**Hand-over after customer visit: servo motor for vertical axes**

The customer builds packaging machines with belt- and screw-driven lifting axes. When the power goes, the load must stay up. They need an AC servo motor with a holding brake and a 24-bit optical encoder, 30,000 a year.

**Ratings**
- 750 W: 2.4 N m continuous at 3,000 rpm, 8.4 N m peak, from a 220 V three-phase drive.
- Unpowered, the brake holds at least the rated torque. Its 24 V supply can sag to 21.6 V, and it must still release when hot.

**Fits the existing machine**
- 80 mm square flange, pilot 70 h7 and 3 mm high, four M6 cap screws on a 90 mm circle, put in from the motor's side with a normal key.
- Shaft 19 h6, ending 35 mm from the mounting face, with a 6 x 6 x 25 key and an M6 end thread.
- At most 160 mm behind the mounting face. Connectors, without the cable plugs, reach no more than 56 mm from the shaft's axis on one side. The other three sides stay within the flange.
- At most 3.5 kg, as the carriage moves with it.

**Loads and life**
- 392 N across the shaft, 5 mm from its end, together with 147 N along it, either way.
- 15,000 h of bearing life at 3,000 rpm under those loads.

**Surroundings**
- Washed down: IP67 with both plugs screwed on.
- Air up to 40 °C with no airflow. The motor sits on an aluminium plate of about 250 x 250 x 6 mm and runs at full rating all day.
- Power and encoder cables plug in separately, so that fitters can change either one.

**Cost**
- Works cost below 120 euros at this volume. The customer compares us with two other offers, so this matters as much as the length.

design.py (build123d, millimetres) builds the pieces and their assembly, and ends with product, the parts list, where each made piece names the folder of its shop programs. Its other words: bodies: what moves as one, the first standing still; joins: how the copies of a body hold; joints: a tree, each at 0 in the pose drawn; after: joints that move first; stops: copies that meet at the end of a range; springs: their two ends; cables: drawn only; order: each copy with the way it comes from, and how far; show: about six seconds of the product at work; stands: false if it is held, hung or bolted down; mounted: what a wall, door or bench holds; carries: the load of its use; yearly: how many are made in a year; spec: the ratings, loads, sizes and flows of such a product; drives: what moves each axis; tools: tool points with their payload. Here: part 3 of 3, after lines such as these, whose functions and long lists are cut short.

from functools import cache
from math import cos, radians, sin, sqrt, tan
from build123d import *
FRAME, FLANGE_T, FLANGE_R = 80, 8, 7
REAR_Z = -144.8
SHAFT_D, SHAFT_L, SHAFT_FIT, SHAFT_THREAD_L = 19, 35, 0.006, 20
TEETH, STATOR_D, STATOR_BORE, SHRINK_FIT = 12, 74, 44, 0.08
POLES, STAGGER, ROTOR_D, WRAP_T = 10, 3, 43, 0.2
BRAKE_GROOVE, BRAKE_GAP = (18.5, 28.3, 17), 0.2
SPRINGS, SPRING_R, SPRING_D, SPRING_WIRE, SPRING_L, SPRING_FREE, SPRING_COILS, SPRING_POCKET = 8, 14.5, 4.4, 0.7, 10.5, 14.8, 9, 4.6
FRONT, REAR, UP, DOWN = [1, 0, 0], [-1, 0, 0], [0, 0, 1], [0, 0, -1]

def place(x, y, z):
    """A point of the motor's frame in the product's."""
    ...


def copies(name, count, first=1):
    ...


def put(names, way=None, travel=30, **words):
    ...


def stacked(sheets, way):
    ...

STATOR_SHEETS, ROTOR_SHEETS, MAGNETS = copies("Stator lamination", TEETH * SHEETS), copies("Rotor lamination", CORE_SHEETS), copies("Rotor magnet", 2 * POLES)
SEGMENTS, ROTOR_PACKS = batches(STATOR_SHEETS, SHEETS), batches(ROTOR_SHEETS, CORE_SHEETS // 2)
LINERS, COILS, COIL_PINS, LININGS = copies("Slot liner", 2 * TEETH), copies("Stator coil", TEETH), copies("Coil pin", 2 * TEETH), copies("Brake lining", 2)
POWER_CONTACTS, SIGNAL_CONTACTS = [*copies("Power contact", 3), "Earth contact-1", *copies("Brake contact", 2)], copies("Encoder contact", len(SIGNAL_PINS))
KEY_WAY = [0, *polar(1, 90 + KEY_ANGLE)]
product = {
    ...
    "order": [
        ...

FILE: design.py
        {"group": "stator", "steps": [
            put("@segment 1"), *[put(f"@segment {k + 1}", REAR, 60) for k in range(1, TEETH)], put("Connection board-1", REAR, 10), put("Stator potting-1", in_place="poured")]},
        {"group": "front pack", "steps": stacked(ROTOR_PACKS[0], FRONT)},
        {"group": "rear pack", "steps": stacked(ROTOR_PACKS[1], REAR)},
        {"group": "friction disc", "steps": [put("Brake disc-1"), put(LININGS[0], REAR, 5), put(LININGS[1], FRONT, 5)]},
        {"group": "brake coil", "steps": [put("Brake coil former-1"), put("Brake coil-1", in_place="wound")]},
        # The disc is centred on a mandrel while the brake is screwed shut
        {"group": "brake", "steps": [
            put("Brake magnet body-1"), put("@brake coil", FRONT, 18), put("Brake potting-1", in_place="poured"), put(copies("Brake spring", SPRINGS), FRONT, 15),
            put(copies("Brake spacer", 3), FRONT, 10), put("Brake armature-1", FRONT, 12), put("@friction disc", FRONT, 10), put("Brake counter plate-1", FRONT, 10),
            put(copies("Counter plate screw", 3), FRONT, 20), put("Lead guard-1", FRONT, 15), put(copies("Guard screw", 2), FRONT, 10)]},
        {"group": "rear housing", "steps": [
            put("Brake housing-1"), put("Earth lug-1", FRONT, 40), put("Toothed washer-1", FRONT, 40), put("Earth screw-1", FRONT, 45), put("Housing O-ring-1", FRONT, 10)]},
        {"group": "rotor", "steps": [
            put("Shaft-1"), put("@front pack", REAR, 110), put("@rear pack", REAR, 90), put(MAGNETS[:POLES], FRONT, 90), put(MAGNETS[POLES:], REAR, 90),
            put("Magnet wrap-1", in_place="wound"), put(["Front bearing outer ring-1", "Front bearing inner ring-1"], FRONT, 60), put("Hub key-1", KEY_WAY, 15), put("Brake hub-1", REAR, 55),
            # The brake slides onto the hub in the open; only then is the bearing pressed on, and the housing slips over both
            put("@brake", REAR, 60), put("Bearing retainer-1", REAR, 20), put(["Rear bearing outer ring-1", "Rear bearing inner ring-1"], REAR, 20), put("@rear housing", REAR, 55),
            put(copies("Retainer screw", 3), REAR, 20), put(copies("Brake screw", 3), FRONT, 45),
            # The bare encoder hub is pressed on while the shaft's keyed end still stands on the anvil
            put("Encoder hub-1", REAR, 10), put("Toothed washer-2", REAR, 5), put("Encoder hub screw-1", REAR, 12)]},
        {"group": "power socket", "steps": [put("Power socket-1"), put("Power socket gasket-1", DOWN, 5), put(POWER_CONTACTS, DOWN, 12)]},
        {"group": "encoder socket", "steps": [put("Encoder socket-1"), put(SIGNAL_CONTACTS, UP, 12), put("Encoder socket gasket-1", DOWN, 5)]},
        {"group": "cover", "steps": [put("Encoder cover-1"), put("@encoder socket", UP, 15), put(copies("Encoder jack post", 2), UP, 15)]},
        {"group": "encoder board", "steps": [put("Encoder board-1"), put("Harness header-1", REAR, 5)]},
        # The six leads, their contacts crimped on, are led out of the window while the joint still stands open
        put("Stator housing-1"), put("@stator", REAR, 75), put("Wave washer-1", REAR, 90), put("@rotor", REAR, 130), put(copies("Housing screw", 4), REAR, 55),
        put("@power socket", UP, 10), put(copies("Power socket screw", 4), UP, 15),
        put("Lid O-ring-1", UP, 5), put("Brake lead lid-1", UP, 10), put(copies("Lid screw", 2), UP, 10), put("Oil seal-1", FRONT, 45),
        put("Code disc-1", REAR, 10), put("Encoder carrier-1", REAR, 10), put("@encoder board", REAR, 10), put(copies("Encoder screw", 3), REAR, 15),
        put("Cover O-ring-1", REAR, 15), put("Harness plug-1", path=[[0, 0, -5], [-15, 0, 0]]), put("@cover", REAR, 20), put(copies("Cover screw", 4), REAR, 25),
        put("Key-1", KEY_WAY, 10), put(["Power socket cap-1", "Encoder socket cap-1"], UP, 12), put(["Label-1", "Hot-surface sign-1"], [0, -1, 0], 5), put(["Label-2", "Hot-surface sign-2"], [0, 1, 0], 5),
    ],
    "show": [
        {"move": {"brake": BRAKE_GAP}, "seconds": 0.4},
        {"move": {"shaft": 90}, "seconds": 0.7},
        {"move": {"shaft": -90}, "seconds": 0.9},
        {"move": {"shaft": 1080}, "seconds": 2.4},
        {"move": {"shaft": 720}, "seconds": 1.2},
        {"move": {"brake": 0}, "seconds": 0.4},
    ],
    "stands": False,
    "mounted": ["Stator housing-1"],
    "carries": [{"on": ["Shaft-1"], "newtons": 392}],
    "spec": {
        "grams": 3150, "size": [SHAFT_L - REAR_Z, FRAME, None], "volts": 220, "watts": 750, "ip": 67,  # 750 W at the shaft; IP67 with both plugs screwed on
        "mates": [["Stator housing-1", "PCD 90"], ["Shaft-1", "M6"]],
        "loads": [{"on": "Shaft-1", "newtons": 392, "way": [0, 0, -1], "at": place(0, 0, SHAFT_L - 5)}, {"on": "Shaft-1", "newtons": 147, "way": REAR, "at": place(0, 0, SHAFT_L)},
                  {"joint": "shaft", "newton_metres": 8.4}],
    },
}
